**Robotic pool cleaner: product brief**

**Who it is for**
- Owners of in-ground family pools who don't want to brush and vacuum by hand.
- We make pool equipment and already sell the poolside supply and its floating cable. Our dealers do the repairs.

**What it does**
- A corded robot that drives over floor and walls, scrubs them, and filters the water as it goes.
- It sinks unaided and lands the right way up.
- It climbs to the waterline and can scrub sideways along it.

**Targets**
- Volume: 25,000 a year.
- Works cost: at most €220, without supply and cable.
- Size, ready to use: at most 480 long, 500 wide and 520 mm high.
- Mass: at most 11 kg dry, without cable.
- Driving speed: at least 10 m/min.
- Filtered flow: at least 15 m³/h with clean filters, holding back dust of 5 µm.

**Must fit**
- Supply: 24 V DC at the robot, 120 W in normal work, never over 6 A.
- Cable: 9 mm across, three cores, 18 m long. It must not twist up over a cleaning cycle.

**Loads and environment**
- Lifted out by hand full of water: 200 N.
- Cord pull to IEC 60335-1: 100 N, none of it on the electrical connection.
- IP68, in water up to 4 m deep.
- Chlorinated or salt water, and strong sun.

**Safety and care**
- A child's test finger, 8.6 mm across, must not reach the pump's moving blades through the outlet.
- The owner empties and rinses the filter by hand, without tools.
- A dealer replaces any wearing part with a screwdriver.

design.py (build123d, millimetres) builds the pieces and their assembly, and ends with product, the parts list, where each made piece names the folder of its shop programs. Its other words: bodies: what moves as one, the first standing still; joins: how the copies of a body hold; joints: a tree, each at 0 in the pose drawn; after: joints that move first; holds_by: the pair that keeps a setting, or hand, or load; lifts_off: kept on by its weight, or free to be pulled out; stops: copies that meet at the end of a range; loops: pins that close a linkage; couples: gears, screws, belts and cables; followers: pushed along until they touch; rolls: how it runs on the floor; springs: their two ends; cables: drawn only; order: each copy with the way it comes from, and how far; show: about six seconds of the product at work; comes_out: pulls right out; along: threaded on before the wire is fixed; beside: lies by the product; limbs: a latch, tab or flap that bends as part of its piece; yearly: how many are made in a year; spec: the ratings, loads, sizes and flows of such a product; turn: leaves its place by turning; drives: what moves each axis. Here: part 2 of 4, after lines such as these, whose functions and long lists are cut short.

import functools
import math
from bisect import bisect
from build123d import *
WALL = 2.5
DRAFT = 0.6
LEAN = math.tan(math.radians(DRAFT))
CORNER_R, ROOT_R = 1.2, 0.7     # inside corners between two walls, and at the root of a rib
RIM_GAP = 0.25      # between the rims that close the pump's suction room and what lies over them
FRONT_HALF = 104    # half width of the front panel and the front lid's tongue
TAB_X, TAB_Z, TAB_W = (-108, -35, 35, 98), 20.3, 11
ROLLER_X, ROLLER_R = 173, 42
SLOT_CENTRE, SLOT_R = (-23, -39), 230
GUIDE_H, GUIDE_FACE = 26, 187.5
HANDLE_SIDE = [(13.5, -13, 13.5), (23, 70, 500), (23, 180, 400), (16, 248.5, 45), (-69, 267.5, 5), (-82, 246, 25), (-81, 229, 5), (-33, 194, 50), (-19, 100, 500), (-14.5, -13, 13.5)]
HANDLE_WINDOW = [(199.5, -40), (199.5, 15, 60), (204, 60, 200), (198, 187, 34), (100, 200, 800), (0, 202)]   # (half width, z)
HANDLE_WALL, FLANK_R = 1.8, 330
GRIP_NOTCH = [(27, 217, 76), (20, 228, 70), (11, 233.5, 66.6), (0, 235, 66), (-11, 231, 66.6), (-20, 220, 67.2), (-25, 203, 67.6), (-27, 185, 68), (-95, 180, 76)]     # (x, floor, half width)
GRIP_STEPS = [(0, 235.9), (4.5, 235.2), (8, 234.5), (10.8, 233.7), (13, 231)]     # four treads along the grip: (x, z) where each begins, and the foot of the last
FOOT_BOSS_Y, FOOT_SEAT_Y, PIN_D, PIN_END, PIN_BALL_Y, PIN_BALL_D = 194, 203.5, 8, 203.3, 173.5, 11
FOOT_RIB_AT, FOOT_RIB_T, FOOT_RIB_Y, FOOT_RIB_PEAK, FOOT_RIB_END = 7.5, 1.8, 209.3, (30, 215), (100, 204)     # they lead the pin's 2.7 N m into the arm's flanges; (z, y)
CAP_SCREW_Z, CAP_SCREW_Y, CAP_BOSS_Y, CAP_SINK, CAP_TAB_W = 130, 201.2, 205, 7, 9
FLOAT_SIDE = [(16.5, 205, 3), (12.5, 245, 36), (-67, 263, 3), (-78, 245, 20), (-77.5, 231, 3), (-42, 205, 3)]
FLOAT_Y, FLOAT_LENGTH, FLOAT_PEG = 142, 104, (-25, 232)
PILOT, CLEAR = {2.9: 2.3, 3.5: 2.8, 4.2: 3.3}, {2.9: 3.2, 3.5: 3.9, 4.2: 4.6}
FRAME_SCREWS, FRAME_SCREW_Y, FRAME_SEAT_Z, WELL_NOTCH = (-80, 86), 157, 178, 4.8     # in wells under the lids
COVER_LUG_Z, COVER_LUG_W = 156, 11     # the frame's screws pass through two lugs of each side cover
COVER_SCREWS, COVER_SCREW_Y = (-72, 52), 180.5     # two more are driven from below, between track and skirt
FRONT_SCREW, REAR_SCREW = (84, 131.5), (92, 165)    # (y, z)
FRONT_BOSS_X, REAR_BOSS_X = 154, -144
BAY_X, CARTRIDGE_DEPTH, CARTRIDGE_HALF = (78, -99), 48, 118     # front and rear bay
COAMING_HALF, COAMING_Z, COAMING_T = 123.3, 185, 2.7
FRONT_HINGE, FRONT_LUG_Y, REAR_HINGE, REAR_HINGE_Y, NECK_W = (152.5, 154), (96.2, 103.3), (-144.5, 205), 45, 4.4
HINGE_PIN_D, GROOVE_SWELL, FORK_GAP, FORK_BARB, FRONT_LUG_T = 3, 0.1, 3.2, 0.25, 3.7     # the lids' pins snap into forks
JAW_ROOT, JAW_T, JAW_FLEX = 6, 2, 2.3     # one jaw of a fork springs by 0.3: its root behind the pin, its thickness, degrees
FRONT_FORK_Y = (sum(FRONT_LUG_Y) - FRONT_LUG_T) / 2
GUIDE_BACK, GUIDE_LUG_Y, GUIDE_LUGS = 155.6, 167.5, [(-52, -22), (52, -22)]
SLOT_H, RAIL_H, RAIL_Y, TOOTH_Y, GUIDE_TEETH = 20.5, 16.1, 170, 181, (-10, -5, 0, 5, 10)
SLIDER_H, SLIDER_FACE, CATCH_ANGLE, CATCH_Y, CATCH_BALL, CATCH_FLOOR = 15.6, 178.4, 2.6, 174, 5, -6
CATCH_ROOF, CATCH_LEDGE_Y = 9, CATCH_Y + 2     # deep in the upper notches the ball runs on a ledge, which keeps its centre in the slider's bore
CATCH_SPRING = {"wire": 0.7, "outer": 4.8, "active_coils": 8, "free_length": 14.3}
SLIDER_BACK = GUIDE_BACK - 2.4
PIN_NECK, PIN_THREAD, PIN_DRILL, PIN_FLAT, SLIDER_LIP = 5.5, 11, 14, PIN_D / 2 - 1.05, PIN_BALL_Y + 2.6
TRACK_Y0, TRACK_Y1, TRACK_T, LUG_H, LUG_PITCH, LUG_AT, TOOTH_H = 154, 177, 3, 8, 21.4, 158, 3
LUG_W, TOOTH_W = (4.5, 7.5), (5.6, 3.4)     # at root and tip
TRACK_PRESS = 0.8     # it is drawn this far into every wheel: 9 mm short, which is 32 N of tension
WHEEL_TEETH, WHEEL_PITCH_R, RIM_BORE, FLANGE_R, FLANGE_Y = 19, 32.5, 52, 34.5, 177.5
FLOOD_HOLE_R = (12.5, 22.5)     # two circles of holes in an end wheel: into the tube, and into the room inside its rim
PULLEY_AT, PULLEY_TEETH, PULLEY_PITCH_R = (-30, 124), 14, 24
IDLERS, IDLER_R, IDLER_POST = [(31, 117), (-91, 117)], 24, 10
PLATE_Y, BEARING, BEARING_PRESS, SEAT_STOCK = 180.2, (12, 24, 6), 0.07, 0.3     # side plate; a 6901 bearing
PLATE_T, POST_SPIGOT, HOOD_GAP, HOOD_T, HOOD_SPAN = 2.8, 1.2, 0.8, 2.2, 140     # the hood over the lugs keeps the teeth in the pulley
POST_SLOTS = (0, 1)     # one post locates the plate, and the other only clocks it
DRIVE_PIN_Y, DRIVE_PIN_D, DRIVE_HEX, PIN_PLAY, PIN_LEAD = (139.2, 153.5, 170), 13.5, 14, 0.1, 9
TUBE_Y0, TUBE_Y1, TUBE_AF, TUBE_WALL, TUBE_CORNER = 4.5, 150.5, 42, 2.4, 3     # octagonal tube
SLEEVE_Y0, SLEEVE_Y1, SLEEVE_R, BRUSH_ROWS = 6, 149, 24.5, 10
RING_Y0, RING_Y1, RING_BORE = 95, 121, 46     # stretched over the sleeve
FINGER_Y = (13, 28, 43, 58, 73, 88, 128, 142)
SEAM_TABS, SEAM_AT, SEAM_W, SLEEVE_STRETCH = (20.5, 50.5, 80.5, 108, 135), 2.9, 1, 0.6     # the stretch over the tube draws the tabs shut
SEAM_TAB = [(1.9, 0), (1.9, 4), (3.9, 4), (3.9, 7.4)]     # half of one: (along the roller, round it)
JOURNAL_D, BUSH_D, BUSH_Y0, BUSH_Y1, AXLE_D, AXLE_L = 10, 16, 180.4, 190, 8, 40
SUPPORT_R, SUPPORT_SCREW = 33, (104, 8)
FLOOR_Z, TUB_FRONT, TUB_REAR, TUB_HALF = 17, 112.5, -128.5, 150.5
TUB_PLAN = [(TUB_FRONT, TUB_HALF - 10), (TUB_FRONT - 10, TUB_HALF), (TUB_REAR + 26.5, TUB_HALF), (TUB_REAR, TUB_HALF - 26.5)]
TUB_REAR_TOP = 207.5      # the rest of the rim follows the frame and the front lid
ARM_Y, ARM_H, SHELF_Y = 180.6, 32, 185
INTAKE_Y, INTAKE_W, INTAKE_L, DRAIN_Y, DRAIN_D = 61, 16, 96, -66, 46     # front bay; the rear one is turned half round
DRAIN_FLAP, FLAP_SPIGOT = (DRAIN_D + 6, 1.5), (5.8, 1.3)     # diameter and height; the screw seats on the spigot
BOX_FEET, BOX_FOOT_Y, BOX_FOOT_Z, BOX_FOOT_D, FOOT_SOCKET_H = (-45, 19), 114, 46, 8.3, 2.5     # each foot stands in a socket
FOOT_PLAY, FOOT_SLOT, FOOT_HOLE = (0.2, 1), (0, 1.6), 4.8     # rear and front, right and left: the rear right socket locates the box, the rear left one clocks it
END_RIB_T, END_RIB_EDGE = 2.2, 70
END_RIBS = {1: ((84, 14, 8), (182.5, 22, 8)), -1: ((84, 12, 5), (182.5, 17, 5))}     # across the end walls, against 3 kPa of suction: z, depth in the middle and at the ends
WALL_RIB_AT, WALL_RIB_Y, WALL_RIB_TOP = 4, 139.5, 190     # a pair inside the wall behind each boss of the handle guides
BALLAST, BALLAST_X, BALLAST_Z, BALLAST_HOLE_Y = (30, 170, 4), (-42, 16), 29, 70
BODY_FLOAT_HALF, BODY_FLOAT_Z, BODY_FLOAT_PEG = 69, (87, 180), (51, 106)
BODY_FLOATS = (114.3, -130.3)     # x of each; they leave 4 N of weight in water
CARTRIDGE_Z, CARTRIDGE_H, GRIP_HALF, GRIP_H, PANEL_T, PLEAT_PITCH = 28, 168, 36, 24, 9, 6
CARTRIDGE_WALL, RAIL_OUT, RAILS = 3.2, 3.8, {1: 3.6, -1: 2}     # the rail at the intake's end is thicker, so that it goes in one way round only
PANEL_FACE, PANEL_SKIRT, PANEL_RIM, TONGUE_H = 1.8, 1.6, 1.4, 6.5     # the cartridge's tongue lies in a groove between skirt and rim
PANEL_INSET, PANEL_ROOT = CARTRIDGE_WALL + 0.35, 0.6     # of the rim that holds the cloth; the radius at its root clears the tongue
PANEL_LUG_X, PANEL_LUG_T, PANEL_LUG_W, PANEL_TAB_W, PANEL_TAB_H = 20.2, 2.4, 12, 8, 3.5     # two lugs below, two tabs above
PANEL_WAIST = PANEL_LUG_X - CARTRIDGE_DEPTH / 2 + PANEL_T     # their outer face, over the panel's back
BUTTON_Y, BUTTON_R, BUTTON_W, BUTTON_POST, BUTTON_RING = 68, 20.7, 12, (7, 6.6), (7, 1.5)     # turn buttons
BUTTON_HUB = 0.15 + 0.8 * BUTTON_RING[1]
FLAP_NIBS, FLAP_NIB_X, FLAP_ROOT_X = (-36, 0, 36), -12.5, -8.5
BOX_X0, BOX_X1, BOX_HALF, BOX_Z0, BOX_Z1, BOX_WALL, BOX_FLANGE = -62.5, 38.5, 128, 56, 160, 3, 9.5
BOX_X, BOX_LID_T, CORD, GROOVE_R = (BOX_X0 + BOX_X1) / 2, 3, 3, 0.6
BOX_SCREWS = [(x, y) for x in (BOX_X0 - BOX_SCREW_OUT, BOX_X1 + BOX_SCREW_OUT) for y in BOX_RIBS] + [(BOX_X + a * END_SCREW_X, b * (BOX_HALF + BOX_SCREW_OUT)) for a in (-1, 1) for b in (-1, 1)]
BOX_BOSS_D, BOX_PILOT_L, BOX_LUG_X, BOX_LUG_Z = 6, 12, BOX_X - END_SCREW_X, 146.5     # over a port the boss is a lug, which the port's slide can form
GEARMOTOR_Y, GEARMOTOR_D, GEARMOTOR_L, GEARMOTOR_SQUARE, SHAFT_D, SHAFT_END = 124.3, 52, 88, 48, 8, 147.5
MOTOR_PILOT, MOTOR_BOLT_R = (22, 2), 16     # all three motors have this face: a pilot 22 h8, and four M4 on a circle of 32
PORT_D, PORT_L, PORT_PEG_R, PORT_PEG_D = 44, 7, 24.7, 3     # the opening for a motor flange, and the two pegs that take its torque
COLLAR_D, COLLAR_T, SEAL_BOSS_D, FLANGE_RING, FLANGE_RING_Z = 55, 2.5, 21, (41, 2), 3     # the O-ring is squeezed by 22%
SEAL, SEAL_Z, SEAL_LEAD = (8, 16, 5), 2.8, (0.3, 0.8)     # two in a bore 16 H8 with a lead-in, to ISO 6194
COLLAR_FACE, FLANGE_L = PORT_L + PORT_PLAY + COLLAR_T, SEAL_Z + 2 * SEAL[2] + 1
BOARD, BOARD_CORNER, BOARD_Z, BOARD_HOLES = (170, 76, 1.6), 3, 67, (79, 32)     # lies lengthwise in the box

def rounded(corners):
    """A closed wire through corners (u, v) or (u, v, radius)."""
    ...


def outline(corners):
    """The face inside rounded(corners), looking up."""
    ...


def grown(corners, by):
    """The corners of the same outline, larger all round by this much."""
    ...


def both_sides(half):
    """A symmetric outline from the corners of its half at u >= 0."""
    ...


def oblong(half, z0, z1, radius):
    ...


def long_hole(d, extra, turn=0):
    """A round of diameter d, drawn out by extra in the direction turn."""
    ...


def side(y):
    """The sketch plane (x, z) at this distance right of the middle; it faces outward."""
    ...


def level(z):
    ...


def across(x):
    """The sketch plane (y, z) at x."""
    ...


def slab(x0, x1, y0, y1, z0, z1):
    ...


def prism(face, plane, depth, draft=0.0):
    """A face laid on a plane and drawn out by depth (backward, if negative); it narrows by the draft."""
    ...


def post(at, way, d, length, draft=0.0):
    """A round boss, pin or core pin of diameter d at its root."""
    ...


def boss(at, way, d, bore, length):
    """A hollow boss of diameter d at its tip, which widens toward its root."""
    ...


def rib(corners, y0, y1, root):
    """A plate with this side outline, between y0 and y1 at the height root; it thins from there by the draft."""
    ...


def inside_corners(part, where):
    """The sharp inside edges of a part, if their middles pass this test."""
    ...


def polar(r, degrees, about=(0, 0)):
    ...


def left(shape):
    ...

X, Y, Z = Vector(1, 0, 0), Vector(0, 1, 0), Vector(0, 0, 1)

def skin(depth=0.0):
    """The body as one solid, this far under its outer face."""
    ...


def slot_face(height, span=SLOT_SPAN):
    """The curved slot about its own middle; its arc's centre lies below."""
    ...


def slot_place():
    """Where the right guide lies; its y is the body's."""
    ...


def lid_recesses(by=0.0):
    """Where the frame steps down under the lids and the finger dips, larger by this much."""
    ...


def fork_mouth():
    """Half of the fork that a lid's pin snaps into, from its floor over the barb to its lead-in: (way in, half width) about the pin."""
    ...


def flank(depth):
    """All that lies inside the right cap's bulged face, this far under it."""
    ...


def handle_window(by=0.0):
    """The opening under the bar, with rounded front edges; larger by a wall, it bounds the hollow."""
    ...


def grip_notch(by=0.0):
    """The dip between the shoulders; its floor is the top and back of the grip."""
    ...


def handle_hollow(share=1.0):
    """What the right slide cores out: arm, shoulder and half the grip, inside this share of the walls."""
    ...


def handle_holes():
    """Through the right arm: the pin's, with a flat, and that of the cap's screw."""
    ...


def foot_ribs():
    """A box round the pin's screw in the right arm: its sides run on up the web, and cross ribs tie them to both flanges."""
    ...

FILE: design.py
def grip_treads():
    """Terraces along the grip, which turn up into the right shoulder and die away there."""
    treads = []
    for k, ((x0, z), (x1, _)) in enumerate(zip(GRIP_STEPS, GRIP_STEPS[1:])):
        half, high = GRIP_NOTCH[3][2] - 2.5 + 0.7 * k, 11 - k
        end = half + 0.6 * high
        section = outline([(0, z), (-half, z, 9), (-end, z + high), (-end - 2, z + high), (-end - 2, z - 3), (0, z - 3)])
        treads.append(Solid.extrude(across(x1) * section, Vector(x0 - x1 - 5 * (k == 0) - 0.5, 0, 0.1)))
    return treads[0].fuse(*treads[1:]) & prism(outline(grown(HANDLE_SIDE, -3)), side(0), 100)


def cap_tab(by=0.0):
    """The tab at the foot of the right cap; larger, its notch in the arm's rim."""
    foot = HANDLE_SIDE[0][1]
    return prism(oblong(CAP_TAB_W / 2 + by, foot + 0.5 - 5 * by, foot + 5, 0), side(FOOT_RIB_Y + 0.3 - by), 10, 0 if by else DRAFT)


@functools.cache
def make_handle(countersunk=True):
    with BuildPart() as handle:
        with BuildSketch(side(0)):      # the shoulders are level for straight slides
            add(outline(HANDLE_SIDE))
        extrude(amount=235)
        add(flank(1), mode=Mode.INTERSECT)
        add(handle_window(), mode=Mode.SUBTRACT)
        add(grip_notch(), mode=Mode.SUBTRACT)
        fillet([edge for edge in handle.edges(Select.NEW) if edge.center().Y < -1 and edge.center().Z > HANDLE_WINDOW[-1][1] + 1.5], 4)
        add(grip_treads())
        add(handle_hollow(), mode=Mode.SUBTRACT)
        fillet(inside_corners(handle.part, lambda p: p.X < -HANDLE_SIDE[0][0] and p.Z < HANDLE_WINDOW[-1][1] + 3 and p.Y < -GRIP_NOTCH[-1][2]), CORNER_R)      # along the back of arm and bar
        add([post((0, -FOOT_BOSS_Y, 0), -Y, 15, 7), foot_ribs(), post((0, -CAP_BOSS_Y, CAP_SCREW_Z), Y, 8, 3, -5)])
        add([*handle_holes(), cap_tab(0.3)], mode=Mode.SUBTRACT)
        if countersunk:
            add(post((0, 1 - CAP_SCREW_Y, CAP_SCREW_Z), -Y, CAP_SINK + 2, 3, 45), mode=Mode.SUBTRACT)
        mirror(about=Plane.XZ)
    return handle.part


@functools.cache
def make_handle_float():
    section = outline(FLOAT_SIDE)
    with BuildPart() as foam:
        add([prism(section, side(0), way * FLOAT_LENGTH / 2, 1) for way in (1, -1)])
        add([post((FLOAT_PEG[0], way * FLOAT_LENGTH / 2, FLOAT_PEG[1]), -way * Y, 8, 12, 1) for way in (1, -1)], mode=Mode.SUBTRACT)      # for the cap's peg
    return foam.part


@functools.cache
def make_right_cap():
    (x, z), tip = FLOAT_PEG, FLOAT_Y + FLOAT_LENGTH / 2 - 12
    with BuildPart() as room:
        add(flank(2.2))
        add([boss((0, -CAP_BOSS_Y, CAP_SCREW_Z), -Y, 7, PILOT[3.5], 30), post((x, -tip, z), -Y, 8, 40, -DRAFT) - post((x, -tip, z), -Y, 5.2, 40, DRAFT)], mode=Mode.SUBTRACT)
    with BuildPart() as cap:
        add([prism(outline(grown(HANDLE_SIDE, -HANDLE_WALL - 0.5)), side(tip - 2), 55), cap_tab()])
        add(flank(0), mode=Mode.INTERSECT)
        add(room.part, mode=Mode.SUBTRACT)
    return cap.part


@functools.cache
def make_left_cap():
    with BuildPart() as cap:
        add(make_right_cap())
        mirror(about=Plane.XZ, mode=Mode.REPLACE)
    return cap.part


def slot_point(degrees, rise=0.0):
    """A point of the guide, this far along its arc from the middle and above its centre line."""
    return polar(SLOT_R + rise, 90 - degrees, (0, -SLOT_R))


@functools.cache
def make_guide():
    """The notched slot of one handle foot."""
    depth, lean = GUIDE_FACE - GUIDE_LUG_Y, math.tan(math.radians(DRAFT))
    with BuildPart() as guide:
        add([prism(slot_face(GUIDE_H + 0.5), side(GUIDE_LUG_Y), depth, DRAFT), prism(slot_face(RAIL_H + 5), side(GUIDE_LUG_Y), GUIDE_BACK - GUIDE_LUG_Y, DRAFT)])
        fillet(guide.edges().group_by(Axis.Y)[0], 0.8)
        with BuildSketch(side(GUIDE_LUG_Y)):    # screw lugs
            for x, z in GUIDE_LUGS:
                add(outline([(x - 5.5, z - 5, 3), (x + 5.5, z - 5, 3), (x * 0.8 + 7, z + 7), (x * 0.8 - 7, z + 7)]))
            with Locations(GUIDE_LUGS):
                Circle(CLEAR[3.5] / 2, mode=Mode.SUBTRACT)
        extrude(amount=3)
        add(prism(slot_face(SLOT_H + 2 * lean * (GUIDE_FACE - CATCH_Y)), side(GUIDE_FACE), RAIL_Y - GUIDE_FACE, DRAFT), mode=Mode.SUBTRACT)
        add(prism(slot_face(RAIL_H + 0.3), side(RAIL_Y), GUIDE_BACK - RAIL_Y, DRAFT), mode=Mode.SUBTRACT)
        for angle in GUIDE_TEETH:
            for way in (1, -1):
                root, tip = way * (SLOT_H / 2 + 0.6), way * (RAIL_H / 2 + 0.22)
                add(prism(outline([slot_point(angle - 1.25, root), slot_point(angle - 0.75, tip), slot_point(angle + 0.75, tip), slot_point(angle + 1.25, root)]), side(RAIL_Y), TOOTH_Y - RAIL_Y, DRAFT))
        lane = post((0, -RAIL_Y, -SLOT_R), -Y, 2 * (SLOT_R + CATCH_ROOF - lean * (CATCH_Y - RAIL_Y)), depth, -DRAFT)
        add(prism(slot_face(SLOT_H + 1), side(RAIL_Y), CATCH_LEDGE_Y - RAIL_Y) - lane)      # the catch's ledge
    return guide.part


@functools.cache
def make_slider():
    """Rides in the guide: it holds the handle pin's ball, and the catch beside it."""
    def shoe(height):
        return slot_face(height, CATCH_ANGLE / 2).rotate(Axis((0, -SLOT_R, 0), Z), -CATCH_ANGLE / 2)
    back, lip = SLIDER_BACK, SLIDER_LIP
    with BuildPart() as slider:
        add([prism(shoe(SLOT_H - 0.5), side(back), 2.1), prism(shoe(SLIDER_H + 0.2), side(back + 2.1), SLIDER_FACE - back - 2.1, DRAFT)])
        add([post((0, -lip, 0), Y, PIN_BALL_D + 0.25, 25, -DRAFT), post((0, -lip, 0), -Y, 9.8, 5)], mode=Mode.SUBTRACT)
        add(prism(outline([(8, -5.2, 1), (15, -3.8, 2), (15, 3.3, 2), (8, 5, 1)]), side(back), CATCH_Y - 4.4 - back, DRAFT), mode=Mode.SUBTRACT)
        x, z = slot_point(CATCH_ANGLE, CATCH_FLOOR)
        add(post((x, -CATCH_Y, z), Z, CATCH_BALL + 0.25, 20, -DRAFT), mode=Mode.SUBTRACT)
    return slider.part


def pin_profile():
    """(r, z) from the flat on the ball over its crest, the neck, the collar and the shank to the tapped end."""
    r, neck, collar, shank = PIN_BALL_D / 2, PIN_NECK / 2, PIN_D / 2 + 0.8, PIN_D / 2 - 0.05
    seat, end = FOOT_BOSS_Y - PIN_BALL_Y, PIN_END - PIN_BALL_Y
    return [(math.sqrt(r * r - 4 ** 2), -4), (r, 0), (neck, math.sqrt(r * r - neck * neck)), (neck, 13), (collar, 15.5), (collar, seat), (shank, seat), (shank, end - 0.5), (shank - 0.5, end)]


@functools.cache
def make_handle_pin():
    """Along z from the centre of its ball."""
    profile, end = pin_profile(), PIN_END - PIN_BALL_Y
    with BuildPart() as pin:
        with BuildSketch(Plane.XZ):
            with BuildLine():
                ThreePointArc(*profile[:3])
                Polyline(*profile[2:], (0, end), (0, profile[0][1]), profile[0])
            make_face()
        revolve(axis=Axis.Z)
        with BuildSketch(Plane.XZ):     # M4, drilled 3.3
            Polygon((0, end), (2, end), (2, end - PIN_THREAD), (1.65, end - PIN_THREAD), (1.65, end - PIN_DRILL), (0, end - PIN_DRILL - 0.6), align=None)
        revolve(axis=Axis.Z, mode=Mode.SUBTRACT)
        add(slab(PIN_FLAT, PIN_D, -PIN_D, PIN_D, FOOT_BOSS_Y - PIN_BALL_Y, end + 1), mode=Mode.SUBTRACT)      # keys it in the handle's foot
    return pin.part


CATCH_RISE = CATCH_ROOF - CATCH_BALL / 2    # the ball's centre over the slot's centre line
CATCH_FITTED = CATCH_RISE - CATCH_BALL / 2 - CATCH_FLOOR


@functools.cache
def make_catch_spring():
    with BuildPart() as spring:
        with BuildSketch():
            Circle(CATCH_SPRING["outer"] / 2)
            Circle(CATCH_SPRING["outer"] / 2 - CATCH_SPRING["wire"], mode=Mode.SUBTRACT)
        extrude(amount=CATCH_FITTED)
    return spring.part


# ================================================================ tracks and brushes; what turns is built along z, which is its distance from the middle

def turned(corners):
    """A solid of revolution about z from its section (r, z)."""
    return Solid.revolve(Plane.XZ * outline(corners), 360, Axis.Z)


@functools.cache
def track_path():
    """The track's pitch line, anticlockwise as seen from the right: for each wheel (centre, signed radius, heading on, heading off)."""
    under, end = TRACK_PRESS - (IDLER_R + LUG_H + TRACK_T / 2), WHEEL_PITCH_R - TRACK_PRESS
    wheels = [((ROLLER_X, ROLLER_R), end), (IDLERS[0], under), (PULLEY_AT, PULLEY_PITCH_R - TRACK_PRESS), (IDLERS[1], under), ((-ROLLER_X, ROLLER_R), end)]
    headings = [math.degrees(math.atan2(b[1] - a[1], b[0] - a[0]) - math.asin((rb - ra) / math.dist(a, b))) for (a, ra), (b, rb) in zip(wheels, wheels[1:] + wheels[:1])]
    return [(c, r, on, on + ((off - on) % 360 if r > 0 else -((on - off) % 360))) for (c, r), on, off in zip(wheels, headings[-1:] + headings, headings)]


def track_wire(out=0.0):
    path, edges = track_path(), []
    for (c, r, on, off), (c2, r2, on2, _) in zip(path, path[1:] + path[:1]):
        edges += [Edge.make_three_point_arc(*(polar(r + out, h - 90, c) for h in (on, (on + off) / 2, off))), Edge.make_line(polar(r + out, off - 90, c), polar(r2 + out, on2 - 90, c2))]
    return Wire(edges)


@functools.cache
def track_teeth():
    """Place and heading of each inner tooth; every second one has a lug over it."""
    line = track_wire()
    count = 2 * round(line.length / LUG_PITCH)
    shares = [(k / count - (ROLLER_X - LUG_AT) / line.length) % 1 for k in range(count)]
    return [(line.position_at(s), math.degrees(math.atan2(line.tangent_at(s).Y, line.tangent_at(s).X))) for s in shares]


def mesh_angle(index):
    """How a toothed wheel of the path is turned, so that a groove takes the tooth in the middle of its wrap."""
    c, r, on, off = track_path()[index]
    middle = Vector(*polar(r, (on + off) / 2 - 90, c))
    tooth = min((p for p, heading in track_teeth()), key=lambda p: (p - middle).length)
    return math.degrees(math.atan2(tooth.Y - c[1], tooth.X - c[0]))


@functools.cache
def make_track():
    half = TRACK_T / 2
    tooth = outline([(-TOOTH_W[0] / 2 - 0.2, half - 0.6), (TOOTH_W[0] / 2 + 0.2, half - 0.6), (TOOTH_W[1] / 2, half + TOOTH_H), (-TOOTH_W[1] / 2, half + TOOTH_H)])
    lug = outline([(-LUG_W[0] / 2, 0), (-LUG_W[0] / 2, -half - 1), (-LUG_W[1] / 2, -half - LUG_H), (LUG_W[1] / 2, -half - LUG_H), (LUG_W[0] / 2, -half - 1), (LUG_W[0] / 2, 0)])
    places = [Location(p, heading) for p, heading in track_teeth()]
    with BuildPart() as track:
        with BuildSketch(side(-(TRACK_Y1 - TRACK_Y0) / 2)):
            add(Face(track_wire(half), [track_wire(-half)]))
            with Locations(places):
                add(tooth)
            with Locations(places[::2]):
                add(lug)
        extrude(amount=TRACK_Y1 - TRACK_Y0)
    return track.part


def toothed_rim(teeth, pitch_r, bore, root=0):
    """The rim that the track meshes with, standing on the flange at FLANGE_Y; a groove lies on x."""
    r, width = pitch_r - TRACK_T / 2, FLANGE_Y - TUBE_Y1 - 3
    groove = outline([(r - TOOTH_H - 0.3, -TOOTH_W[1] / 2 - 0.4, root), (r + 1, -TOOTH_W[0] / 2 - 0.9), (r + 1, TOOTH_W[0] / 2 + 0.9), (r - TOOTH_H - 0.3, TOOTH_W[1] / 2 + 0.4, root)])
    with BuildSketch() as section:
        Circle(r)
        with PolarLocations(0, teeth):
            add(groove, mode=Mode.SUBTRACT)
    return prism(section.sketch, level(FLANGE_Y), -width, DRAFT) - post((0, 0, FLANGE_Y), -Z, bore, width, -DRAFT)


def polygon_bar(sides, flats, z0, z1, draft=DRAFT, radius=0):
    """A hexagon or octagon of this size across flats at z0, which narrows toward z1 by the draft; so does the radius of its corners."""
    return prism(outline([(*polar(flats / 2 / math.cos(math.pi / sides), (k + 0.5) * 360 / sides), radius) for k in range(sides)]), level(z0), z1 - z0, draft)


def tube_flats(z):
    return TUBE_AF - 2 * (TUBE_Y1 - z) * math.tan(math.radians(DRAFT))


@functools.cache
def make_end_wheel():
    spigot = tube_flats(FLANGE_Y) - 2 * TUBE_WALL + 0.06
    with BuildPart() as wheel:
        add(turned([(2.6, FLANGE_Y), (FLANGE_R, FLANGE_Y), (FLANGE_R, FLANGE_Y + 2.5, 1), (JOURNAL_D / 2, FLANGE_Y + 2.5, ROOT_R), (JOURNAL_D / 2 - 0.1, BUSH_Y1 + 0.5), (JOURNAL_D / 2 - 0.6, BUSH_Y1 + 1), (2.8, BUSH_Y1 + 1)]))
        add(toothed_rim(WHEEL_TEETH, WHEEL_PITCH_R, RIM_BORE, ROOT_R))
        add(polygon_bar(8, spigot, FLANGE_Y, TUBE_Y1 - 14, radius=TUBE_CORNER + 0.5))      # keys into the tube
        chamfer(wheel.edges().group_by(Axis.Z)[0], 0.6)
        add(polygon_bar(8, spigot - 4.6, TUBE_Y1 - 14, FLANGE_Y, radius=CORNER_R + 0.5), mode=Mode.SUBTRACT)
        fillet(inside_corners(wheel.part, lambda p: abs(p.Z - FLANGE_Y) < 0.01 and math.hypot(p.X, p.Y) < RIM_BORE / 2 + 0.5), CORNER_R)
        add([post((*polar(r, 90 * k), FLANGE_Y + 2.5), -Z, 4, 2.5, 1) for r in FLOOD_HOLE_R for k in range(4)], mode=Mode.SUBTRACT)      # the roller floods through these
    return wheel.part


@functools.cache
def make_brush_tube():
    mouth = TUBE_Y1 + 3
    with BuildPart() as tube:
        add([polygon_bar(8, TUBE_AF, TUBE_Y1, TUBE_Y0, radius=TUBE_CORNER + TUBE_WALL), post((0, 0, TUBE_Y1), Z, 2 * FLANGE_R, 3)])
        add(polygon_bar(8, tube_flats(mouth) - 2 * TUBE_WALL, mouth, TUBE_Y0 + TUBE_WALL, radius=TUBE_CORNER), mode=Mode.SUBTRACT)
        add(post((0, 0, TUBE_Y0 + TUBE_WALL), Z, AXLE_D + 5.4, AXLE_L / 2 + 0.8 - TUBE_Y0, 1))
        fillet(inside_corners(tube.part, lambda p: True), CORNER_R)
        add(post((0, 0, TUBE_Y0), Z, AXLE_D + 0.55, AXLE_L / 2 + 0.8 - TUBE_Y0, 0.5), mode=Mode.SUBTRACT)      # blind, so that the axle can't wander
    return tube.part


def brush_seam():
    """The slit along a brush, beside a blade: T-shaped tabs of one edge button into the other."""
    tabs = [(SEAM_AT + across_it, z + s * along) for z in SEAM_TABS for s in (-1, 1) for along, across_it in SEAM_TAB[::-s]]
    edge = [(-5, -5), (SEAM_AT, -5), *tabs, (SEAM_AT, SLEEVE_Y1 + 9), (-5, SLEEVE_Y1 + 9)]
    with BuildSketch() as slit:
        add(outline(grown(edge, SEAM_W / 2)))
        add(outline(grown(edge, -SEAM_W / 2)), mode=Mode.SUBTRACT)
        add(oblong(15, SLEEVE_Y0 - 1, SLEEVE_Y1 + 1, 0).moved(Location((15, 0, 0))), mode=Mode.INTERSECT)
    return prism(slit.sketch, across(12), SLEEVE_R - 11)

@functools.cache
def make_brush():
    """A mat with rows of whole blades and rows of fingers in turn, which unbuttons from its tube in place; moulded curled instead of flat."""
    blade = outline([(SLEEVE_R - 1, -1), (ROLLER_R - 0.3, -0.6), (ROLLER_R - 0.3, 0.6), (SLEEVE_R - 1, 1)])
    finger = outline([(SLEEVE_R - 1, -3), (ROLLER_R - 0.4, -3.7), (ROLLER_R - 0.4, 3.7), (SLEEVE_R - 1, 3)]).rotate(Axis.Z, 180 / BRUSH_ROWS)
    row = [prism(blade, level(a), b - a) for a, b in ((SLEEVE_Y0, RING_Y0), (RING_Y1, SLEEVE_Y1))] + [prism(finger, level(z - 1.1), 2.2) for z in FINGER_Y]
    with BuildPart() as brush:
        add(post((0, 0, SLEEVE_Y0), Z, 2 * SLEEVE_R, SLEEVE_Y1 - SLEEVE_Y0))
        with PolarLocations(0, BRUSH_ROWS):
            add(row)
        add([polygon_bar(8, tube_flats(SLEEVE_Y1) - SLEEVE_STRETCH, SLEEVE_Y1, SLEEVE_Y0), brush_seam()], mode=Mode.SUBTRACT)
    return brush.part


@functools.cache
def make_climbing_ring():
    with BuildPart() as sponge:
        with BuildSketch(level(RING_Y0)):
            Circle(ROLLER_R)
            Circle(RING_BORE / 2, mode=Mode.SUBTRACT)
        extrude(amount=RING_Y1 - RING_Y0)
    return sponge.part


@functools.cache
def make_bush():
    r, bore = BUSH_D / 2, JOURNAL_D / 2 + 0.12
    with BuildPart() as bush:
        add(turned([(bore + 0.5, BUSH_Y0), (r - 0.6, BUSH_Y0), (r - 0.045, BUSH_Y0 + 0.6), (r + 0.049, BUSH_Y1), (r + 2.5, BUSH_Y1), (r + 2.5, BUSH_Y1 + 1.5), (bore + 0.12, BUSH_Y1 + 1.5), (bore, BUSH_Y0 + 0.5)]))
    return bush.part


@functools.cache
def make_centre_support():
    """The disc between two brush halves, on an arm that is screwed under the tub; about the roller's axis."""
    x, y = SUPPORT_SCREW[0] - ROLLER_X, SUPPORT_SCREW[1]
    top, neck, half = FLOOR_Z - ROLLER_R, -TUB_REAR + 1.5 - ROLLER_X, TUBE_Y0 - 0.4
    with BuildPart() as support:
        with BuildSketch(side(-1.5)):
            Circle(SUPPORT_R - 1)
            Polygon((neck, top - 3.5), (-10, top - 3.5), (-28, 14), (neck, top + 12), align=None)
        extrude(amount=3)
        for way in (1, -1):
            add(prism(outline([(x - 6, top - 3.6), (neck + 5, top - 3.6), (neck + 5, top + 0.08), (x - 6, top + 0.08)]), side(0), way * (y + 6), DRAFT))
            for r in (SUPPORT_R, SUPPORT_R - 8):
                add(post((0, 0, 0), way * Y, 2 * r, half, 1) - post((0, 0, 0), way * Y, 2 * r - 4.4, half, -1))
            add(post((0, 0, 0), way * Y, AXLE_D + 6, half, 1))
        add([post((0, -10, 0), Y, AXLE_D - 0.08, 20), *(post((x, s * y, top - 5), Z, CLEAR[3.5], 8) for s in (1, -1))], mode=Mode.SUBTRACT)
    return support.part


@functools.cache
def make_drive_pulley(bored=True):
    """Its bearing seat is moulded small, and bored."""
    bore, outside, width = BEARING
    face, r = FLANGE_Y + 2, (outside - BEARING_PRESS) / 2
    mouth = [(r + 0.5, face), (r, face - 0.5), (r, face - width)] if bored else [(r - SEAT_STOCK + 0.1, face), (r - SEAT_STOCK, face - width)]
    seat, inner = face - width, TUBE_Y1 + 3.2
    with BuildPart() as pulley:
        add(turned([(4, seat - 2.8), (r + 2, seat - 2.8), (r + 2.2, FLANGE_Y), (PULLEY_PITCH_R + 3, FLANGE_Y), (PULLEY_PITCH_R + 3, face, 0.8), *mouth, (r - 1.8, seat), (r - 2, seat - 0.6), (4, seat - 0.6)]))
        add(toothed_rim(PULLEY_TEETH, PULLEY_PITCH_R, 35))
        add(post((0, 0, seat - 2.8), -Z, DRIVE_HEX + 7, seat - 2.8 - inner, DRAFT))
        add([polygon_bar(6, DRIVE_HEX + 0.5, inner, seat - 2.8).rotate(Axis.Z, 30), post((0, 0, inner), Z, DRIVE_HEX + 3.4, 1.6, 45)], mode=Mode.SUBTRACT)
    return pulley.part


def flat_shaft(d, z0, z1):
    """A round of diameter d with a flat 1 deep on x."""
    return post((0, 0, z0), Z, d, z1 - z0) - slab(d / 2 - 1, d, -d, d, z0 - 1, z1 + 1)


@functools.cache
def make_drive_pin():
    """Takes the motor shaft's flat, passes the tub's wall and turns the pulley by its hexagon."""
    inner, shoulder, tip = DRIVE_PIN_Y
    with BuildPart() as pin:
        add([post((0, 0, inner), Z, DRIVE_PIN_D, shoulder - inner), polygon_bar(6, DRIVE_HEX, shoulder, tip, 0).rotate(Axis.Z, 30)])
        chamfer(pin.edges().group_by(Axis.Z)[0], 0.5)
        add([flat_shaft(SHAFT_D + PIN_PLAY, inner, tip), post((0, 0, inner), Z, PIN_LEAD, 2, 45)], mode=Mode.SUBTRACT)
    return pin.part


@functools.cache
def make_guide_wheel():
    z0, z1 = TRACK_Y0 + 0.5, PLATE_Y - 0.5
    mid, lean = (z0 + z1) / 2, (z1 - z0) / 2 * math.tan(math.radians(DRAFT))
    with BuildPart() as wheel:
        for inside, outside in ((IDLER_POST / 2 + 0.15, IDLER_POST / 2 + 2.6), (15, 17), (IDLER_R - 2.5, IDLER_R)):
            add(turned([(inside + lean, z0), (outside - lean, z0), (outside, mid), (outside - lean, z1), (inside + lean, z1), (inside, mid)]))
        add(turned([(IDLER_POST / 2 + 1, mid - 1.2), (IDLER_R - 1, mid - 1.2), (IDLER_R - 1, mid + 1.2), (IDLER_POST / 2 + 1, mid + 1.2)]))
        fillet(inside_corners(wheel.part, lambda p: True), CORNER_R)
    return wheel.part


@functools.cache
def make_side_plate():
    """Ties the guide wheels' posts together, and carries the stub of the pulley's bearing; about the pulley's axis."""
    bore, outside, width = BEARING
    ends = [(x - PULLEY_AT[0], z - PULLEY_AT[1]) for x, z in IDLERS]
    x, z = ends[0]
    hood = PULLEY_PITCH_R + TRACK_T / 2 + LUG_H + HOOD_GAP
    sector = outline([(0, 0), *(polar(80, 90 + HOOD_SPAN * k / 4) for k in range(-2, 3))])
    with BuildPart() as plate:
        with BuildSketch(level(PLATE_Y)):
            Circle(hood + HOOD_T + 0.3)
            add(sector, mode=Mode.INTERSECT)
            add(outline([(x + 13, z + 11, 11), (0, 17, 60), (-x - 13, z + 11, 11), (-x - 13, z - 14, 11), (x + 13, z - 14, 11)]))
        extrude(amount=PLATE_T)
        for at, extra in zip(ends, POST_SLOTS):
            with Locations((*at, PLATE_Y)):
                add([prism(long_hole(d, extra), Plane.XY, depth) for d, depth in ((IDLER_POST - 0.25, POST_SPIGOT), (CLEAR[4.2], PLATE_T))], mode=Mode.SUBTRACT)
        add(turned([(hood, PLATE_Y), (hood + HOOD_T, PLATE_Y), (hood + HOOD_T - 0.3, TRACK_Y0 + 3), (hood + 0.3, TRACK_Y0 + 3)]) & prism(sector, level(PLATE_Y), -30, DRAFT))
        seat = FLANGE_Y + 2
        add(turned([(0, PLATE_Y), (0, seat - width), (bore / 2 - 0.5, seat - width), (bore / 2 - 0.07, seat - width + 0.5), (bore / 2 - 0.01, seat), (bore / 2 + 1.4, seat), (bore / 2 + 1.5, PLATE_Y)]))
        add(post((0, 0, PLATE_Y + PLATE_T), -Z, bore - 5, 12, 1), mode=Mode.SUBTRACT)
    return plate.part


# ================================================================ chassis

def tub_lean(z):
    """How far the tub's walls stand out at this height."""
    return (z - FLOOR_Z) * LEAN


def tub(depth=0.0, top=250):
    """The tub as a solid, this far inside its outer faces; its wall is as thick in the corners."""
    plan = TUB_PLAN + [(x, -y) for x, y in TUB_PLAN[::-1]]
    solid = Solid.make_loft([level(z) * rounded(grown(plan, tub_lean(z) - depth)) for z in (FLOOR_Z + depth, top)], True)
    return solid.fillet(CORNER_R + WALL - depth, [edge for edge in solid.edges() if edge.center().Z < top - 1])


def guide_screws():
    return [tuple((slot_place() * Location((x, 0, z))).position)[::2] for x, z in GUIDE_LUGS]


def bays():
    """Each filter bay: its x, and 1 or -1 for the way its cartridge is turned."""
    return list(zip(BAY_X, (1, -1)))


def pedestals(depth=0.0):
    """Hollow feet for the motor unit, this far inside their outer faces."""
    return [post((x, y, BOX_FOOT_Z - depth), -Z, 15 - 2 * depth, BOX_FOOT_Z - FLOOR_Z + 9 * depth - 1, -2) for x in BOX_FEET for y in (-BOX_FOOT_Y, BOX_FOOT_Y)]


def foot_socket(d, extra):
    """The wall round a foot of the motor unit, with a lead-in."""
    with BuildPart() as socket:
        add(prism(long_hole(d + 3.6, extra, 90), Plane.XY, FOOT_SOCKET_H, 2))
        add(prism(long_hole(d + 0.1, extra, 90), level(FOOT_SOCKET_H), -FOOT_SOCKET_H, 1), mode=Mode.SUBTRACT)
        chamfer(socket.faces().sort_by(Axis.Z)[-1].inner_wires()[0].edges(), 0.7)
    return socket.part


def wall_holes():
    """Through the right wall, for the drive pin."""
    x, z = PULLEY_AT
    return [post((x, -TUB_HALF - tub_lean(z) + WALL + 0.4, z), -Y, DRIVE_PIN_D + 1.2, 32, -DRAFT)]


def end_ribs():
    """Across both end walls, above and below the floats."""
    ribs = []
    for way, wall, half in ((1, TUB_FRONT, TUB_PLAN[0][1]), (-1, -TUB_REAR, TUB_PLAN[3][1])):
        for z, middle, end in END_RIBS[way]:
            root = wall + tub_lean(z)
            plan = both_sides([(half - END_RIB_EDGE, root + middle), (half - 4, root + end), (half - 3, root - 1)])
            ribs.append(rib(plan, z - END_RIB_T / 2, z + END_RIB_T / 2, root).rotate(Axis.X, 90).rotate(Axis.Z, 90 * way))
    return ribs


def wall_ribs():
    """Inside the right wall: they carry the lifting load's moment from the guide's bosses down to the floor."""
    foot, rise = FLOOR_Z + WALL - 0.5, WALL_RIB_TOP - FLOOR_Z
    section = [(-TUB_HALF + 1, foot), (rise * LEAN - WALL_RIB_Y, foot), (-WALL_RIB_Y, WALL_RIB_TOP - 10), (1 - TUB_HALF - tub_lean(WALL_RIB_TOP), WALL_RIB_TOP)]
    half = 0.6 + rise * LEAN
    return [rib(section, -x - s * WALL_RIB_AT - half, -x - s * WALL_RIB_AT + half, foot).rotate(Axis.Z, 90) for x, z in guide_screws() for s in (1, -1)]


def front_fork():
    """The bracket that the front lid's right pin snaps into, from ahead; its lower jaw springs."""
    (x, z), mouth, wall = FRONT_HINGE, fork_mouth(), TUB_FRONT - 1
    lower = [(x + u, z - w) for u, w in mouth[:1:-1]] + [(x - JAW_ROOT, z - FORK_GAP / 2), (x - JAW_ROOT, z - 0.4), (x - FORK_GAP / 2, z - 0.4)]
    side_view = [(wall, z - 34), (x - JAW_ROOT - 3, z - FORK_GAP / 2 - JAW_T - 0.2), (x + 4, z - FORK_GAP / 2 - JAW_T + 0.2), *lower, *((x + u, z + w) for u, w in mouth), (x + 4, z + 3.6), (x + 1.5, z + 5), (wall, z + 6)]
    return rib([(-height, reach) for reach, height in side_view], -FRONT_FORK_Y - 2.15, 2.15 - FRONT_FORK_Y, wall).rotate(Axis.Y, 90)


def roller_arm(way):
    """A forked arm on the right side, which reaches round the track wheel from inside the track's loop."""
    wall = TUB_FRONT if way > 0 else -TUB_REAR
    z0, z1, x = ROLLER_R - ARM_H / 2, ROLLER_R + ARM_H / 2, ROLLER_X
    with BuildPart() as arm:
        add(prism(outline([(wall - 3, -120), (wall + 0.3, -120), (wall + 0.3, -ARM_Y - 4), (wall - 2.3, -ARM_Y - 4)]), level(TAB_Z), z1 + 3 - TAB_Z))
        with BuildSketch(side(ARM_Y - 1)):
            add(outline([(wall - 1, z0), (x + 13, z0 + 3, 12), (x + 13, z1 - 3, 12), (wall - 1, z1 + 3)]))
        extrude(amount=5)
        add(post((x, -ARM_Y - 4, ROLLER_R), -Y, BUSH_D + 7, BUSH_Y1 - ARM_Y - 4, 1))
        add(prism(outline([(wall + 0.3, -170), (wall + 0.3, -ARM_Y + 0.4), (x + 20, -ARM_Y + 0.4 - (x + 20 - wall) * LEAN), (x + 20, -170)]), level(0), 80), mode=Mode.SUBTRACT)
        add([rib([(wall - 1, 125), (wall - 1, ARM_Y + 3.5), (wall - 6, ARM_Y + 3.5), (wall - 30, TUB_HALF - 1), (wall - 30, 125)], z - 1.3, z + 1.3, TUB_HALF).rotate(Axis.X, 90) for z in (z0 + 10, z1)])
        add(post((x, -BUSH_Y1, ROLLER_R), Y, BUSH_D, 12, DRAFT), mode=Mode.SUBTRACT)
        add(prism(outline([(x, ROLLER_R - JOURNAL_D / 2 - 0.5), (x + 20, ROLLER_R - JOURNAL_D / 2 - 1), (x + 20, ROLLER_R + JOURNAL_D / 2 + 1), (x, ROLLER_R + JOURNAL_D / 2 + 0.5)]), side(BUSH_Y1), -12, DRAFT), mode=Mode.SUBTRACT)
    return arm.part if way > 0 else arm.part.mirror(Plane.YZ)


def right_fittings():
    """All that stands on the outside of the right wall, and on the right half of the end walls."""
    root, tip = TUB_HALF - 1, PLATE_Y + POST_SPIGOT
    with BuildPart() as fittings:
        with BuildSketch(across(TUB_REAR + 1)):     # skid over the track's lower run, with the cover's tabs
            Polygon((-120, TAB_Z), (-SHELF_Y, TAB_Z), (-SHELF_Y, TAB_Z + 2.3), (-120, TAB_Z + 3), align=None)
        extrude(amount=TUB_FRONT - TUB_REAR - 2)
        add([slab(x - TAB_W / 2, x + TAB_W / 2, -SHELF_Y, -SHELF_Y - 2.5, TAB_Z, TAB_Z + 2.2) for x in TAB_X])
        add([post((x, -COVER_SCREW_Y, TAB_Z), Z, CLEAR[3.5], 4) for x in COVER_SCREWS], mode=Mode.SUBTRACT)
        add([roller_arm(1), roller_arm(-1)])
        fillet(inside_corners(fittings.part, lambda p: -ARM_Y - 1 < p.Y < -TUB_HALF + 5 and p.Z > TAB_Z + 5 and min(abs(p.X - TUB_FRONT), abs(p.X - TUB_REAR)) < 3).filter_by(lambda edge: edge.length > 30), CORNER_R)
        add(front_fork())
        for x, z in IDLERS:
            add([post((x, -root, z), -Y, IDLER_POST + 4, TRACK_Y0 + 0.2 - root, 1), post((x, -tip, z), Y, IDLER_POST - 0.5, tip - root, -DRAFT)])
            add(post((x, -tip, z), Y, PILOT[4.2], 26), mode=Mode.SUBTRACT)
        for x, z in guide_screws():
            add(post((x, -GUIDE_LUG_Y, z), Y, 9, GUIDE_LUG_Y - root, -1))
            add(rib([(3 - z, root), (3 - z, GUIDE_LUG_Y - 1), (5 - z, GUIDE_LUG_Y - 1), (20 - z, root)], x - 1.1, x + 1.1, root).rotate(Axis.X, 90).rotate(Axis.Y, 90))
            add(post((x, -GUIDE_LUG_Y, z), Y, PILOT[3.5], 14), mode=Mode.SUBTRACT)
        for x in FRAME_SCREWS:
            add(prism(outline([(x - 4.6, -root), (x - 4.2, -FRAME_SCREW_Y - 4.2, 4), (x + 4.2, -FRAME_SCREW_Y - 4.2, 4), (x + 4.6, -root)]), level(COVER_LUG_Z), -13))
            add(prism(oblong(WELL_NOTCH, -FRAME_SCREW_Y + 4.35, -root, 0), level(COVER_LUG_Z), FRAME_SEAT_Z - COVER_LUG_Z, DRAFT).moved(Location((x, 0, 0))))      # draft over the boss
            add(post((x, -FRAME_SCREW_Y, COVER_LUG_Z), -Z, PILOT[4.2], 13), mode=Mode.SUBTRACT)
        for end, wall, (y, z), way in ((FRONT_BOSS_X, TUB_FRONT - 1, FRONT_SCREW, -X), (REAR_BOSS_X, TUB_REAR + 1, REAR_SCREW, X)):
            add(post((end, -y, z), way, 7, abs(end - wall), -DRAFT))
            add(post((end, -y, z), way, PILOT[3.5], min(abs(end - wall) - 3, 32)), mode=Mode.SUBTRACT)
        y, z = FRONT_SCREW      # a gusset under the boss, which bears the open lid
        add(rib([(2 - z, TUB_FRONT - 1), (2 - z, FRONT_BOSS_X - 1), (4 - z, FRONT_BOSS_X - 1), (40 - z, TUB_FRONT - 1)], -y - 1.4, 1.4 - y, TUB_FRONT - 1).rotate(Axis.Y, 90))
        y, z = BODY_FLOAT_PEG
        for x, way in zip(BODY_FLOATS, (X, -X)):
            face = Vector(x, -y, z)
            add(post(face - way * 2.8, way, 8, 22, 1) - post(face + way * 19.2, -way, 4.2, 19, 1))
        add(tub(WALL / 2), mode=Mode.SUBTRACT)
    return fittings.part


@functools.cache
def make_chassis():
    floor = FLOOR_Z + WALL
    with BuildPart() as over:
        add(lid_recesses(WALL + RIM_GAP))
        add(slab(100, 130, RIM_GAP - COAMING_HALF, COAMING_HALF - RIM_GAP, 150, 280), mode=Mode.SUBTRACT)      # the front wall rises to the lid
        add(slab(-140, TUB_REAR + 3, -160, 160, TUB_REAR_TOP, 280))
        add([prism(outline([(x - 7.5, 260), (x - WELL_NOTCH, FRAME_SEAT_Z), (x + WELL_NOTCH, FRAME_SEAT_Z), (x + 7.5, 260)]), side(s * 140), s * 30) for x in FRAME_SCREWS for s in (1, -1)])
        add([slab(-140, -120, y - NECK_W / 2 - 0.3, y + NECK_W / 2 + 0.3, 194, 260) for y in (-REAR_HINGE_Y, REAR_HINGE_Y)])
        add(slab(-140, 125, -160, 160, 170, 280) - skin(WALL + RIM_GAP))
    fittings = right_fittings()
    with BuildPart() as chassis:
        add(tub())
        add([tub(WALL), over.part], mode=Mode.SUBTRACT)
        add([*pedestals(), *end_ribs(), *wall_ribs(), *map(left, wall_ribs())])
        fillet(chassis.edges(Select.NEW), ROOT_R)
        add([fittings, left(fittings)])
        fillet(inside_corners(chassis.part, lambda p: abs(abs(p.Y) - TUB_HALF) < 2 and (abs(p.X) < 1 and p.Z > TAB_Z + 1 or abs(p.Z - IDLERS[0][1]) < IDLER_POST)), CORNER_R)      # roots of skids and posts
        fillet(inside_corners(chassis.part, lambda p: abs(p.Y) < FRONT_HALF and BODY_FLOAT_Z[0] < p.Z < FRAME_SEAT_Z - 5 and (TUB_FRONT < p.X < FRONT_HINGE[0] - 10 or p.X < TUB_REAR)), ROOT_R)      # what stands on the end walls
        add([*wall_holes(), *map(left, wall_holes()), *pedestals(WALL)], mode=Mode.SUBTRACT)
        for x, play in zip(BOX_FEET, FOOT_PLAY):
            for y, extra in zip((-BOX_FOOT_Y, BOX_FOOT_Y), FOOT_SLOT):
                with Locations((x, y, BOX_FOOT_Z)):
                    add(foot_socket(BOX_FOOT_D + play, extra))
                    add(prism(long_hole(FOOT_HOLE, extra, 90), Plane.XY, -4), mode=Mode.SUBTRACT)
        for x, turn in bays():
            with BuildSketch(level(floor)):     # throat of the intake
                with Locations((x, turn * INTAKE_Y)):
                    RectangleRounded(INTAKE_W + 4.6, INTAKE_L + 4.6, 5)
            extrude(amount=CARTRIDGE_Z - floor, taper=1)
            with BuildSketch(level(CARTRIDGE_Z)):
                with Locations((x, turn * INTAKE_Y)):
                    RectangleRounded(INTAKE_W, INTAKE_L, 3)
            extrude(amount=FLOOR_Z - CARTRIDGE_Z, taper=1, mode=Mode.SUBTRACT)
            with BuildSketch(level(FLOOR_Z)):   # drain with four spokes
                with Locations((x, turn * DRAIN_Y)):
                    Circle(DRAIN_D / 2)
                    Rectangle(4, DRAIN_D, rotation=45, mode=Mode.SUBTRACT)
                    Rectangle(DRAIN_D, 4, rotation=45, mode=Mode.SUBTRACT)
                    Circle(6, mode=Mode.SUBTRACT)
            extrude(amount=WALL, mode=Mode.SUBTRACT)
            for end, thickness in RAILS.items():   # channels for the cartridge's rails
                s, gap = turn * end, thickness / 2 + 0.3
                y, cheek = s * (CARTRIDGE_HALF + 0.4), gap + 2.8
                add(prism(outline([(x - cheek, y), (x - gap, y), (x - gap, y + s * 4), (x + gap, y + s * 4), (x + gap, y), (x + cheek, y), (x + cheek, y + s * 6.8), (x - cheek, y + s * 6.8)]), level(floor), 50, DRAFT))
        fillet(inside_corners(chassis.part, lambda p: abs(p.Z - floor) < 0.01 and abs(p.Y) < CARTRIDGE_HALF), ROOT_R)
        bosses = [((x, turn * DRAIN_Y), 3.5, CARTRIDGE_Z) for x, turn in bays()] + [((a * SUPPORT_SCREW[0], b * SUPPORT_SCREW[1]), 3.5, CARTRIDGE_Z - 0.5) for a in (1, -1) for b in (1, -1)]
        bosses += [((x, y), 4.2, BALLAST_Z) for x in BALLAST_X for y in (-BALLAST_HOLE_Y, BALLAST_HOLE_Y)]
        add([post((*at, floor), Z, 2.1 * d, top - floor, 1) for at, d, top in bosses])
        fillet(inside_corners(chassis.part, lambda p: abs(p.Z - floor) < 0.01 and DRAIN_D < abs(p.Y) < CARTRIDGE_HALF), ROOT_R)
        add([post((*at, FLOOR_Z), -Z, *FLAP_SPIGOT, 1) for at in [(0, 0), *((x, turn * DRAIN_Y) for x, turn in bays())]])      # the middle one takes the sprue
        add([post((*at, top), -Z, PILOT[d], 20) for at, d, top in bosses], mode=Mode.SUBTRACT)
    return chassis.part


@functools.cache
def make_ballast():
    with BuildPart() as bar:
        Box(*BALLAST, align=(Align.CENTER, Align.CENTER, Align.MIN))
        with Locations((0, -BALLAST_HOLE_Y), (0, BALLAST_HOLE_Y)):
            Hole(2.5)
    return bar.part


@functools.cache
def make_body_float():
    """Foam block on an end wall of the tub; its lower half is thicker, and ribbed."""
    z0, z1 = BODY_FLOAT_Z
    with BuildPart() as foam:
        with BuildSketch(across(0)):
            with Locations((0, (z0 + z1) / 2)):
                RectangleRounded(2 * BODY_FLOAT_HALF, z1 - z0, 9)
        extrude(amount=17.5, taper=2)
        with BuildSketch(across(17.5)):
            with Locations((0, z0 + 19)):
                with GridLocations(34, 0, 4, 1):
                    RectangleRounded(28, 33, 5)
        extrude(amount=10, taper=5)
        add([post((0, s * BODY_FLOAT_PEG[0], BODY_FLOAT_PEG[1]), X, 7.6, 20, 1) for s in (1, -1)], mode=Mode.SUBTRACT)
    return foam.part


@functools.cache
def make_drain_flap():
    with BuildPart() as flap:
        Cylinder(DRAIN_FLAP[0] / 2, DRAIN_FLAP[1], align=(Align.CENTER, Align.CENTER, Align.MIN))
        Hole(FLAP_SPIGOT[0] / 2 + 0.1)
    return flap.part


# ================================================================ filter cartridges

def cartridge_outline(inset, foot):
    """(y, z) round a cartridge's ends and roof, this far in, down to the height foot."""
    half, top, radius = CARTRIDGE_HALF - inset, CARTRIDGE_H - inset, max(5 - inset, 0.5)
    return outline([(-half, foot), (half, foot), (half, top, radius), (-half, top, radius)])


def cartridge_holes():
    """Through its floor: the intake, the flap's nibs and the panels' lugs. Through its roof: the buttons' screws."""
    floor = [prism(oblong(INTAKE_W / 2 - 1, INTAKE_Y - INTAKE_L / 2, INTAKE_Y + INTAKE_L / 2, 3), level(-1), 5), *(post((FLAP_NIB_X, INTAKE_Y + y, -1), Z, 3, 5) for y in FLAP_NIBS)]
    floor += [slab(s * (PANEL_LUG_X - PANEL_LUG_T - 0.3), s * (PANEL_LUG_X + 0.1), y - PANEL_LUG_W / 2 - 0.3, y + PANEL_LUG_W / 2 + 0.3, -1, 4) for s in (1, -1) for y in (-BUTTON_Y, BUTTON_Y)]
    return floor, [post((0, y, CARTRIDGE_H + BUTTON_POST[1] + 1), -Z, PILOT[3.5], BUTTON_POST[1] + CARTRIDGE_WALL + 2) for y in (-BUTTON_Y, BUTTON_Y)]


@functools.cache
def make_cartridge():
    """A ring whose ends and roof finish in a tongue on each side: the dirty water inside presses it against the panel's skirt."""
    half, shoulder = CARTRIDGE_DEPTH / 2, CARTRIDGE_DEPTH / 2 - PANEL_T
    with BuildPart() as frame:
        for way in (1, -1):
            add(prism(cartridge_outline(-shoulder * LEAN, 0), across(0), way * shoulder, DRAFT))
            add(prism(cartridge_outline(PANEL_SKIRT + 0.03, 1), across(way * shoulder), way * TONGUE_H, DRAFT))
            add(prism(oblong(CARTRIDGE_HALF, shoulder * LEAN, CARTRIDGE_WALL, 0), across(way * shoulder), way * PANEL_T, DRAFT))
        for way in (1, -1):
            add(prism(cartridge_outline(CARTRIDGE_WALL + 0.1, CARTRIDGE_WALL + shoulder * LEAN), across(0), way * half, -DRAFT), mode=Mode.SUBTRACT)
        for way in (1, -1):
            add(prism(oblong(GRIP_HALF, CARTRIDGE_H - 1.5, CARTRIDGE_H + GRIP_H, 0.5), across(0), way * 7, 1) - prism(oblong(GRIP_HALF - 3, CARTRIDGE_H - 3, CARTRIDGE_H + GRIP_H - 3, 0.5), across(way * 7), -way * 7, 1))      # grip
        add([slab(-thickness / 2, thickness / 2, s * (CARTRIDGE_HALF - 1), s * (CARTRIDGE_HALF + RAIL_OUT), 5, CARTRIDGE_H - 5) for s, thickness in RAILS.items()])
        add([post((0, y, CARTRIDGE_H - 1), Z, BUTTON_POST[0], BUTTON_POST[1] + 1) for y in (-BUTTON_Y, BUTTON_Y)])
        add([hole for holes in cartridge_holes() for hole in holes], mode=Mode.SUBTRACT)
    return frame.part


def cloth_outline(by=0.0):
    return cartridge_outline(PANEL_INSET + PANEL_RIM + by, CARTRIDGE_WALL + PANEL_RIM + by)


@functools.cache
def make_panel_frame():
    """Lies on z = 0 with its outer face up. Its lugs stand in the cartridge's floor, and the buttons hold its tabs; pulled at these, it tips out and lifts off."""
    floor, web, waist = CARTRIDGE_WALL + 0.03, PANEL_T - PANEL_FACE, PANEL_WAIST
    half, middle = CARTRIDGE_HALF - PANEL_INSET - 6, (CARTRIDGE_H - PANEL_INSET + floor) / 2
    with BuildPart() as frame:
        add([prism(cartridge_outline(0, floor), level(waist), depth, DRAFT) for depth in (PANEL_T - waist, -waist)])
        add(prism(cartridge_outline(PANEL_SKIRT, 0), level(0), web, DRAFT) - prism(cartridge_outline(PANEL_INSET, -1), level(0), web, -DRAFT), mode=Mode.SUBTRACT)
        add(prism(cloth_outline(), level(0), web, DRAFT), mode=Mode.SUBTRACT)
        fillet(inside_corners(frame.part, lambda p: abs(p.Z - web) < 0.01), PANEL_ROOT)
        with BuildSketch(level(web)):
            add(oblong(half, floor + 6, CARTRIDGE_H - PANEL_INSET - 6, 2))
            with Locations((0, middle)):
                for way in (1, -1):
                    Rectangle(400, 5, rotation=way * math.degrees(math.atan2(middle - floor - 6, half)), mode=Mode.SUBTRACT)
        extrude(amount=PANEL_FACE, mode=Mode.SUBTRACT)
        for x in (-BUTTON_Y, BUTTON_Y):
            add(slab(x - PANEL_LUG_W / 2, x + PANEL_LUG_W / 2, 0.3, floor + 1, waist - PANEL_LUG_T, waist))
            add(slab(x - PANEL_TAB_W / 2, x + PANEL_TAB_W / 2, CARTRIDGE_H - 1, CARTRIDGE_H + PANEL_TAB_H, waist - PANEL_LUG_T, waist))
    return frame.part


@functools.cache
def make_pleated_cloth():
    half, top = CARTRIDGE_HALF - PANEL_INSET - PANEL_RIM - 0.1, PANEL_T - PANEL_FACE
    count = 2 * round(2 * half / PLEAT_PITCH)
    folds = [(-half + 2 * half * k / count, 0.4 if k % 2 else top - 1.2) for k in range(count + 1)]
    with BuildPart() as cloth:
        with BuildSketch(side(0)):
            add(outline(folds + [(x, z + 1.2) for x, z in folds[::-1]]))
        extrude(amount=-CARTRIDGE_H)
        add([prism(cloth_outline(0.1), Plane.XY, top - PANEL_ROOT).fuse(prism(cloth_outline(PANEL_ROOT), Plane.XY, PANEL_T))], mode=Mode.INTERSECT)
    return cloth.part


@functools.cache
def make_panel_button():
    """Across the cartridge's roof its two hooks hold both panels; a quarter turn frees them. It stands on a friction ring."""
    bore, top, under, tip = BUTTON_POST[0] / 2 + 0.15, BUTTON_POST[1], PANEL_TAB_H + 0.5, BUTTON_R + 2.5
    hub = [(bore, top), (bore, BUTTON_HUB + 0.3), (bore + 0.3, BUTTON_HUB), (bore + 1.9, BUTTON_HUB), (bore + 1.95, under)]
    hook = [(BUTTON_R, under), (BUTTON_R + 0.04, 0.5), (tip, 0.5), (tip - 0.06, top, 1)]
    with BuildPart() as button:
        add(turned(hub + hook))
        add(prism(oblong(tip + 1, -BUTTON_W / 2 - 0.3, BUTTON_W / 2 + 0.3, 0), Plane.XY, top + 1, DRAFT), mode=Mode.INTERSECT)
        for s in (1, -1):       # finger wings
            add(rib([(s * 7, top - 1), (s * (tip - 2), top - 1), (s * (tip - 2), top + 4, 2), (s * 8, top + 4, 2)], -1, 1, top))
    return button.part


@functools.cache
def make_intake_flap():
    """One-way valve on the cartridge's floor; it bends along a thinned line beside its nibs."""
    nib = CARTRIDGE_WALL + 0.05
    with BuildPart() as flap:
        with BuildSketch(side(-INTAKE_L / 2 - 3)):
            Polygon((-14.8, 0), (10, 0), (10, 1.6), (FLAP_ROOT_X + 1, 1.6), (FLAP_ROOT_X + 0.4, 1), (FLAP_ROOT_X - 0.4, 1), (FLAP_ROOT_X - 1, 1.6), (-14.8, 1.6), align=None)
        extrude(amount=INTAKE_L + 6)
        with Locations([(FLAP_NIB_X, y, 0) for y in FLAP_NIBS]):
            add(turned([(0, 0), (0, -nib - 2.3), (1, -nib - 2.3), (2, -nib - 0.4), (2, -nib), (1.5, -nib), (1.5, 0)]))
    return flap.part


# ================================================================ motor unit

def box_plan(by=0.0, radius=9):
    """The box's rim, larger by this much."""
    return outline([(x, y, radius + by) for x, y in ((BOX_X0 - by, -BOX_HALF - by), (BOX_X1 + by, -BOX_HALF - by), (BOX_X1 + by, BOX_HALF + by), (BOX_X0 - by, BOX_HALF + by))])


def motor_bolts():
    return [polar(MOTOR_BOLT_R, 45 + 90 * k) for k in range(4)]


def board_bosses():
    return [(BOX_X + a * BOARD_HOLES[1], b * BOARD_HOLES[0]) for a in (1, -1) for b in (1, -1)]

def box_pilots():
    return [post((*at, BOX_Z1), -Z, PILOT[2.9], BOX_PILOT_L) for at in BOX_SCREWS]


def port_pegs():
    return [(-PORT_PEG_R, 0), (PORT_PEG_R, 0)]


def port(root):
    """The ring round the opening for a motor flange, from the height root over the motor's face, with its pegs."""
    with BuildPart() as ring:
        add([post((0, 0, PORT_L), -Z, PORT_D + 6, PORT_L - root, -1), *(post((*at, PORT_L), -Z, PORT_PEG_D + 2.4, PORT_L - root, -1) for at in port_pegs())])
        add([post((*at, PORT_L), Z, PORT_PEG_D, COLLAR_T - 0.2, 2) for at in port_pegs()])
    return ring.part


def port_bore():
    """With a lead-in for the flange's O-ring."""
    r = PORT_D / 2
    return turned([(0, -0.4), (r, -0.4), (r, PORT_L - 1.5), (r + 0.6, PORT_L), (0, PORT_L)])


def flange_profile():
    """(r, z) from the motor's face: up the spigot, over the wetted side, and down the bores."""
    r, register, seat, (lead, long) = PORT_D / 2 - 0.17, MOTOR_PILOT[0] / 2, SEAL[1] / 2, SEAL_LEAD
    groove, half, floor, collar = PORT_D / 2 - 0.78 * FLANGE_RING[1], 0.68 * FLANGE_RING[1], MOTOR_PILOT[1] + 0.3, COLLAR_FACE - COLLAR_T
    outside = [(r - 0.5, 0), (r, 0.5), (r, FLANGE_RING_Z - half), (groove, FLANGE_RING_Z - half), (groove, FLANGE_RING_Z + half), (r, FLANGE_RING_Z + half), (r, collar), (COLLAR_D / 2, collar)]
    wetted = [(COLLAR_D / 2, COLLAR_FACE - 0.4), (COLLAR_D / 2 - 0.4, COLLAR_FACE), (SEAL_BOSS_D / 2, COLLAR_FACE), (SEAL_BOSS_D / 2, FLANGE_L - 0.5), (SEAL_BOSS_D / 2 - 0.5, FLANGE_L)]
    inside = [(SHAFT_D / 2 + 2, FLANGE_L), (SHAFT_D / 2 + 2, FLANGE_L - 1), (seat, FLANGE_L - 1), (seat, floor + long), (seat + lead, floor), (register, floor), (register, 0.5), (register + 0.5, 0)]
    return outside, wetted, inside
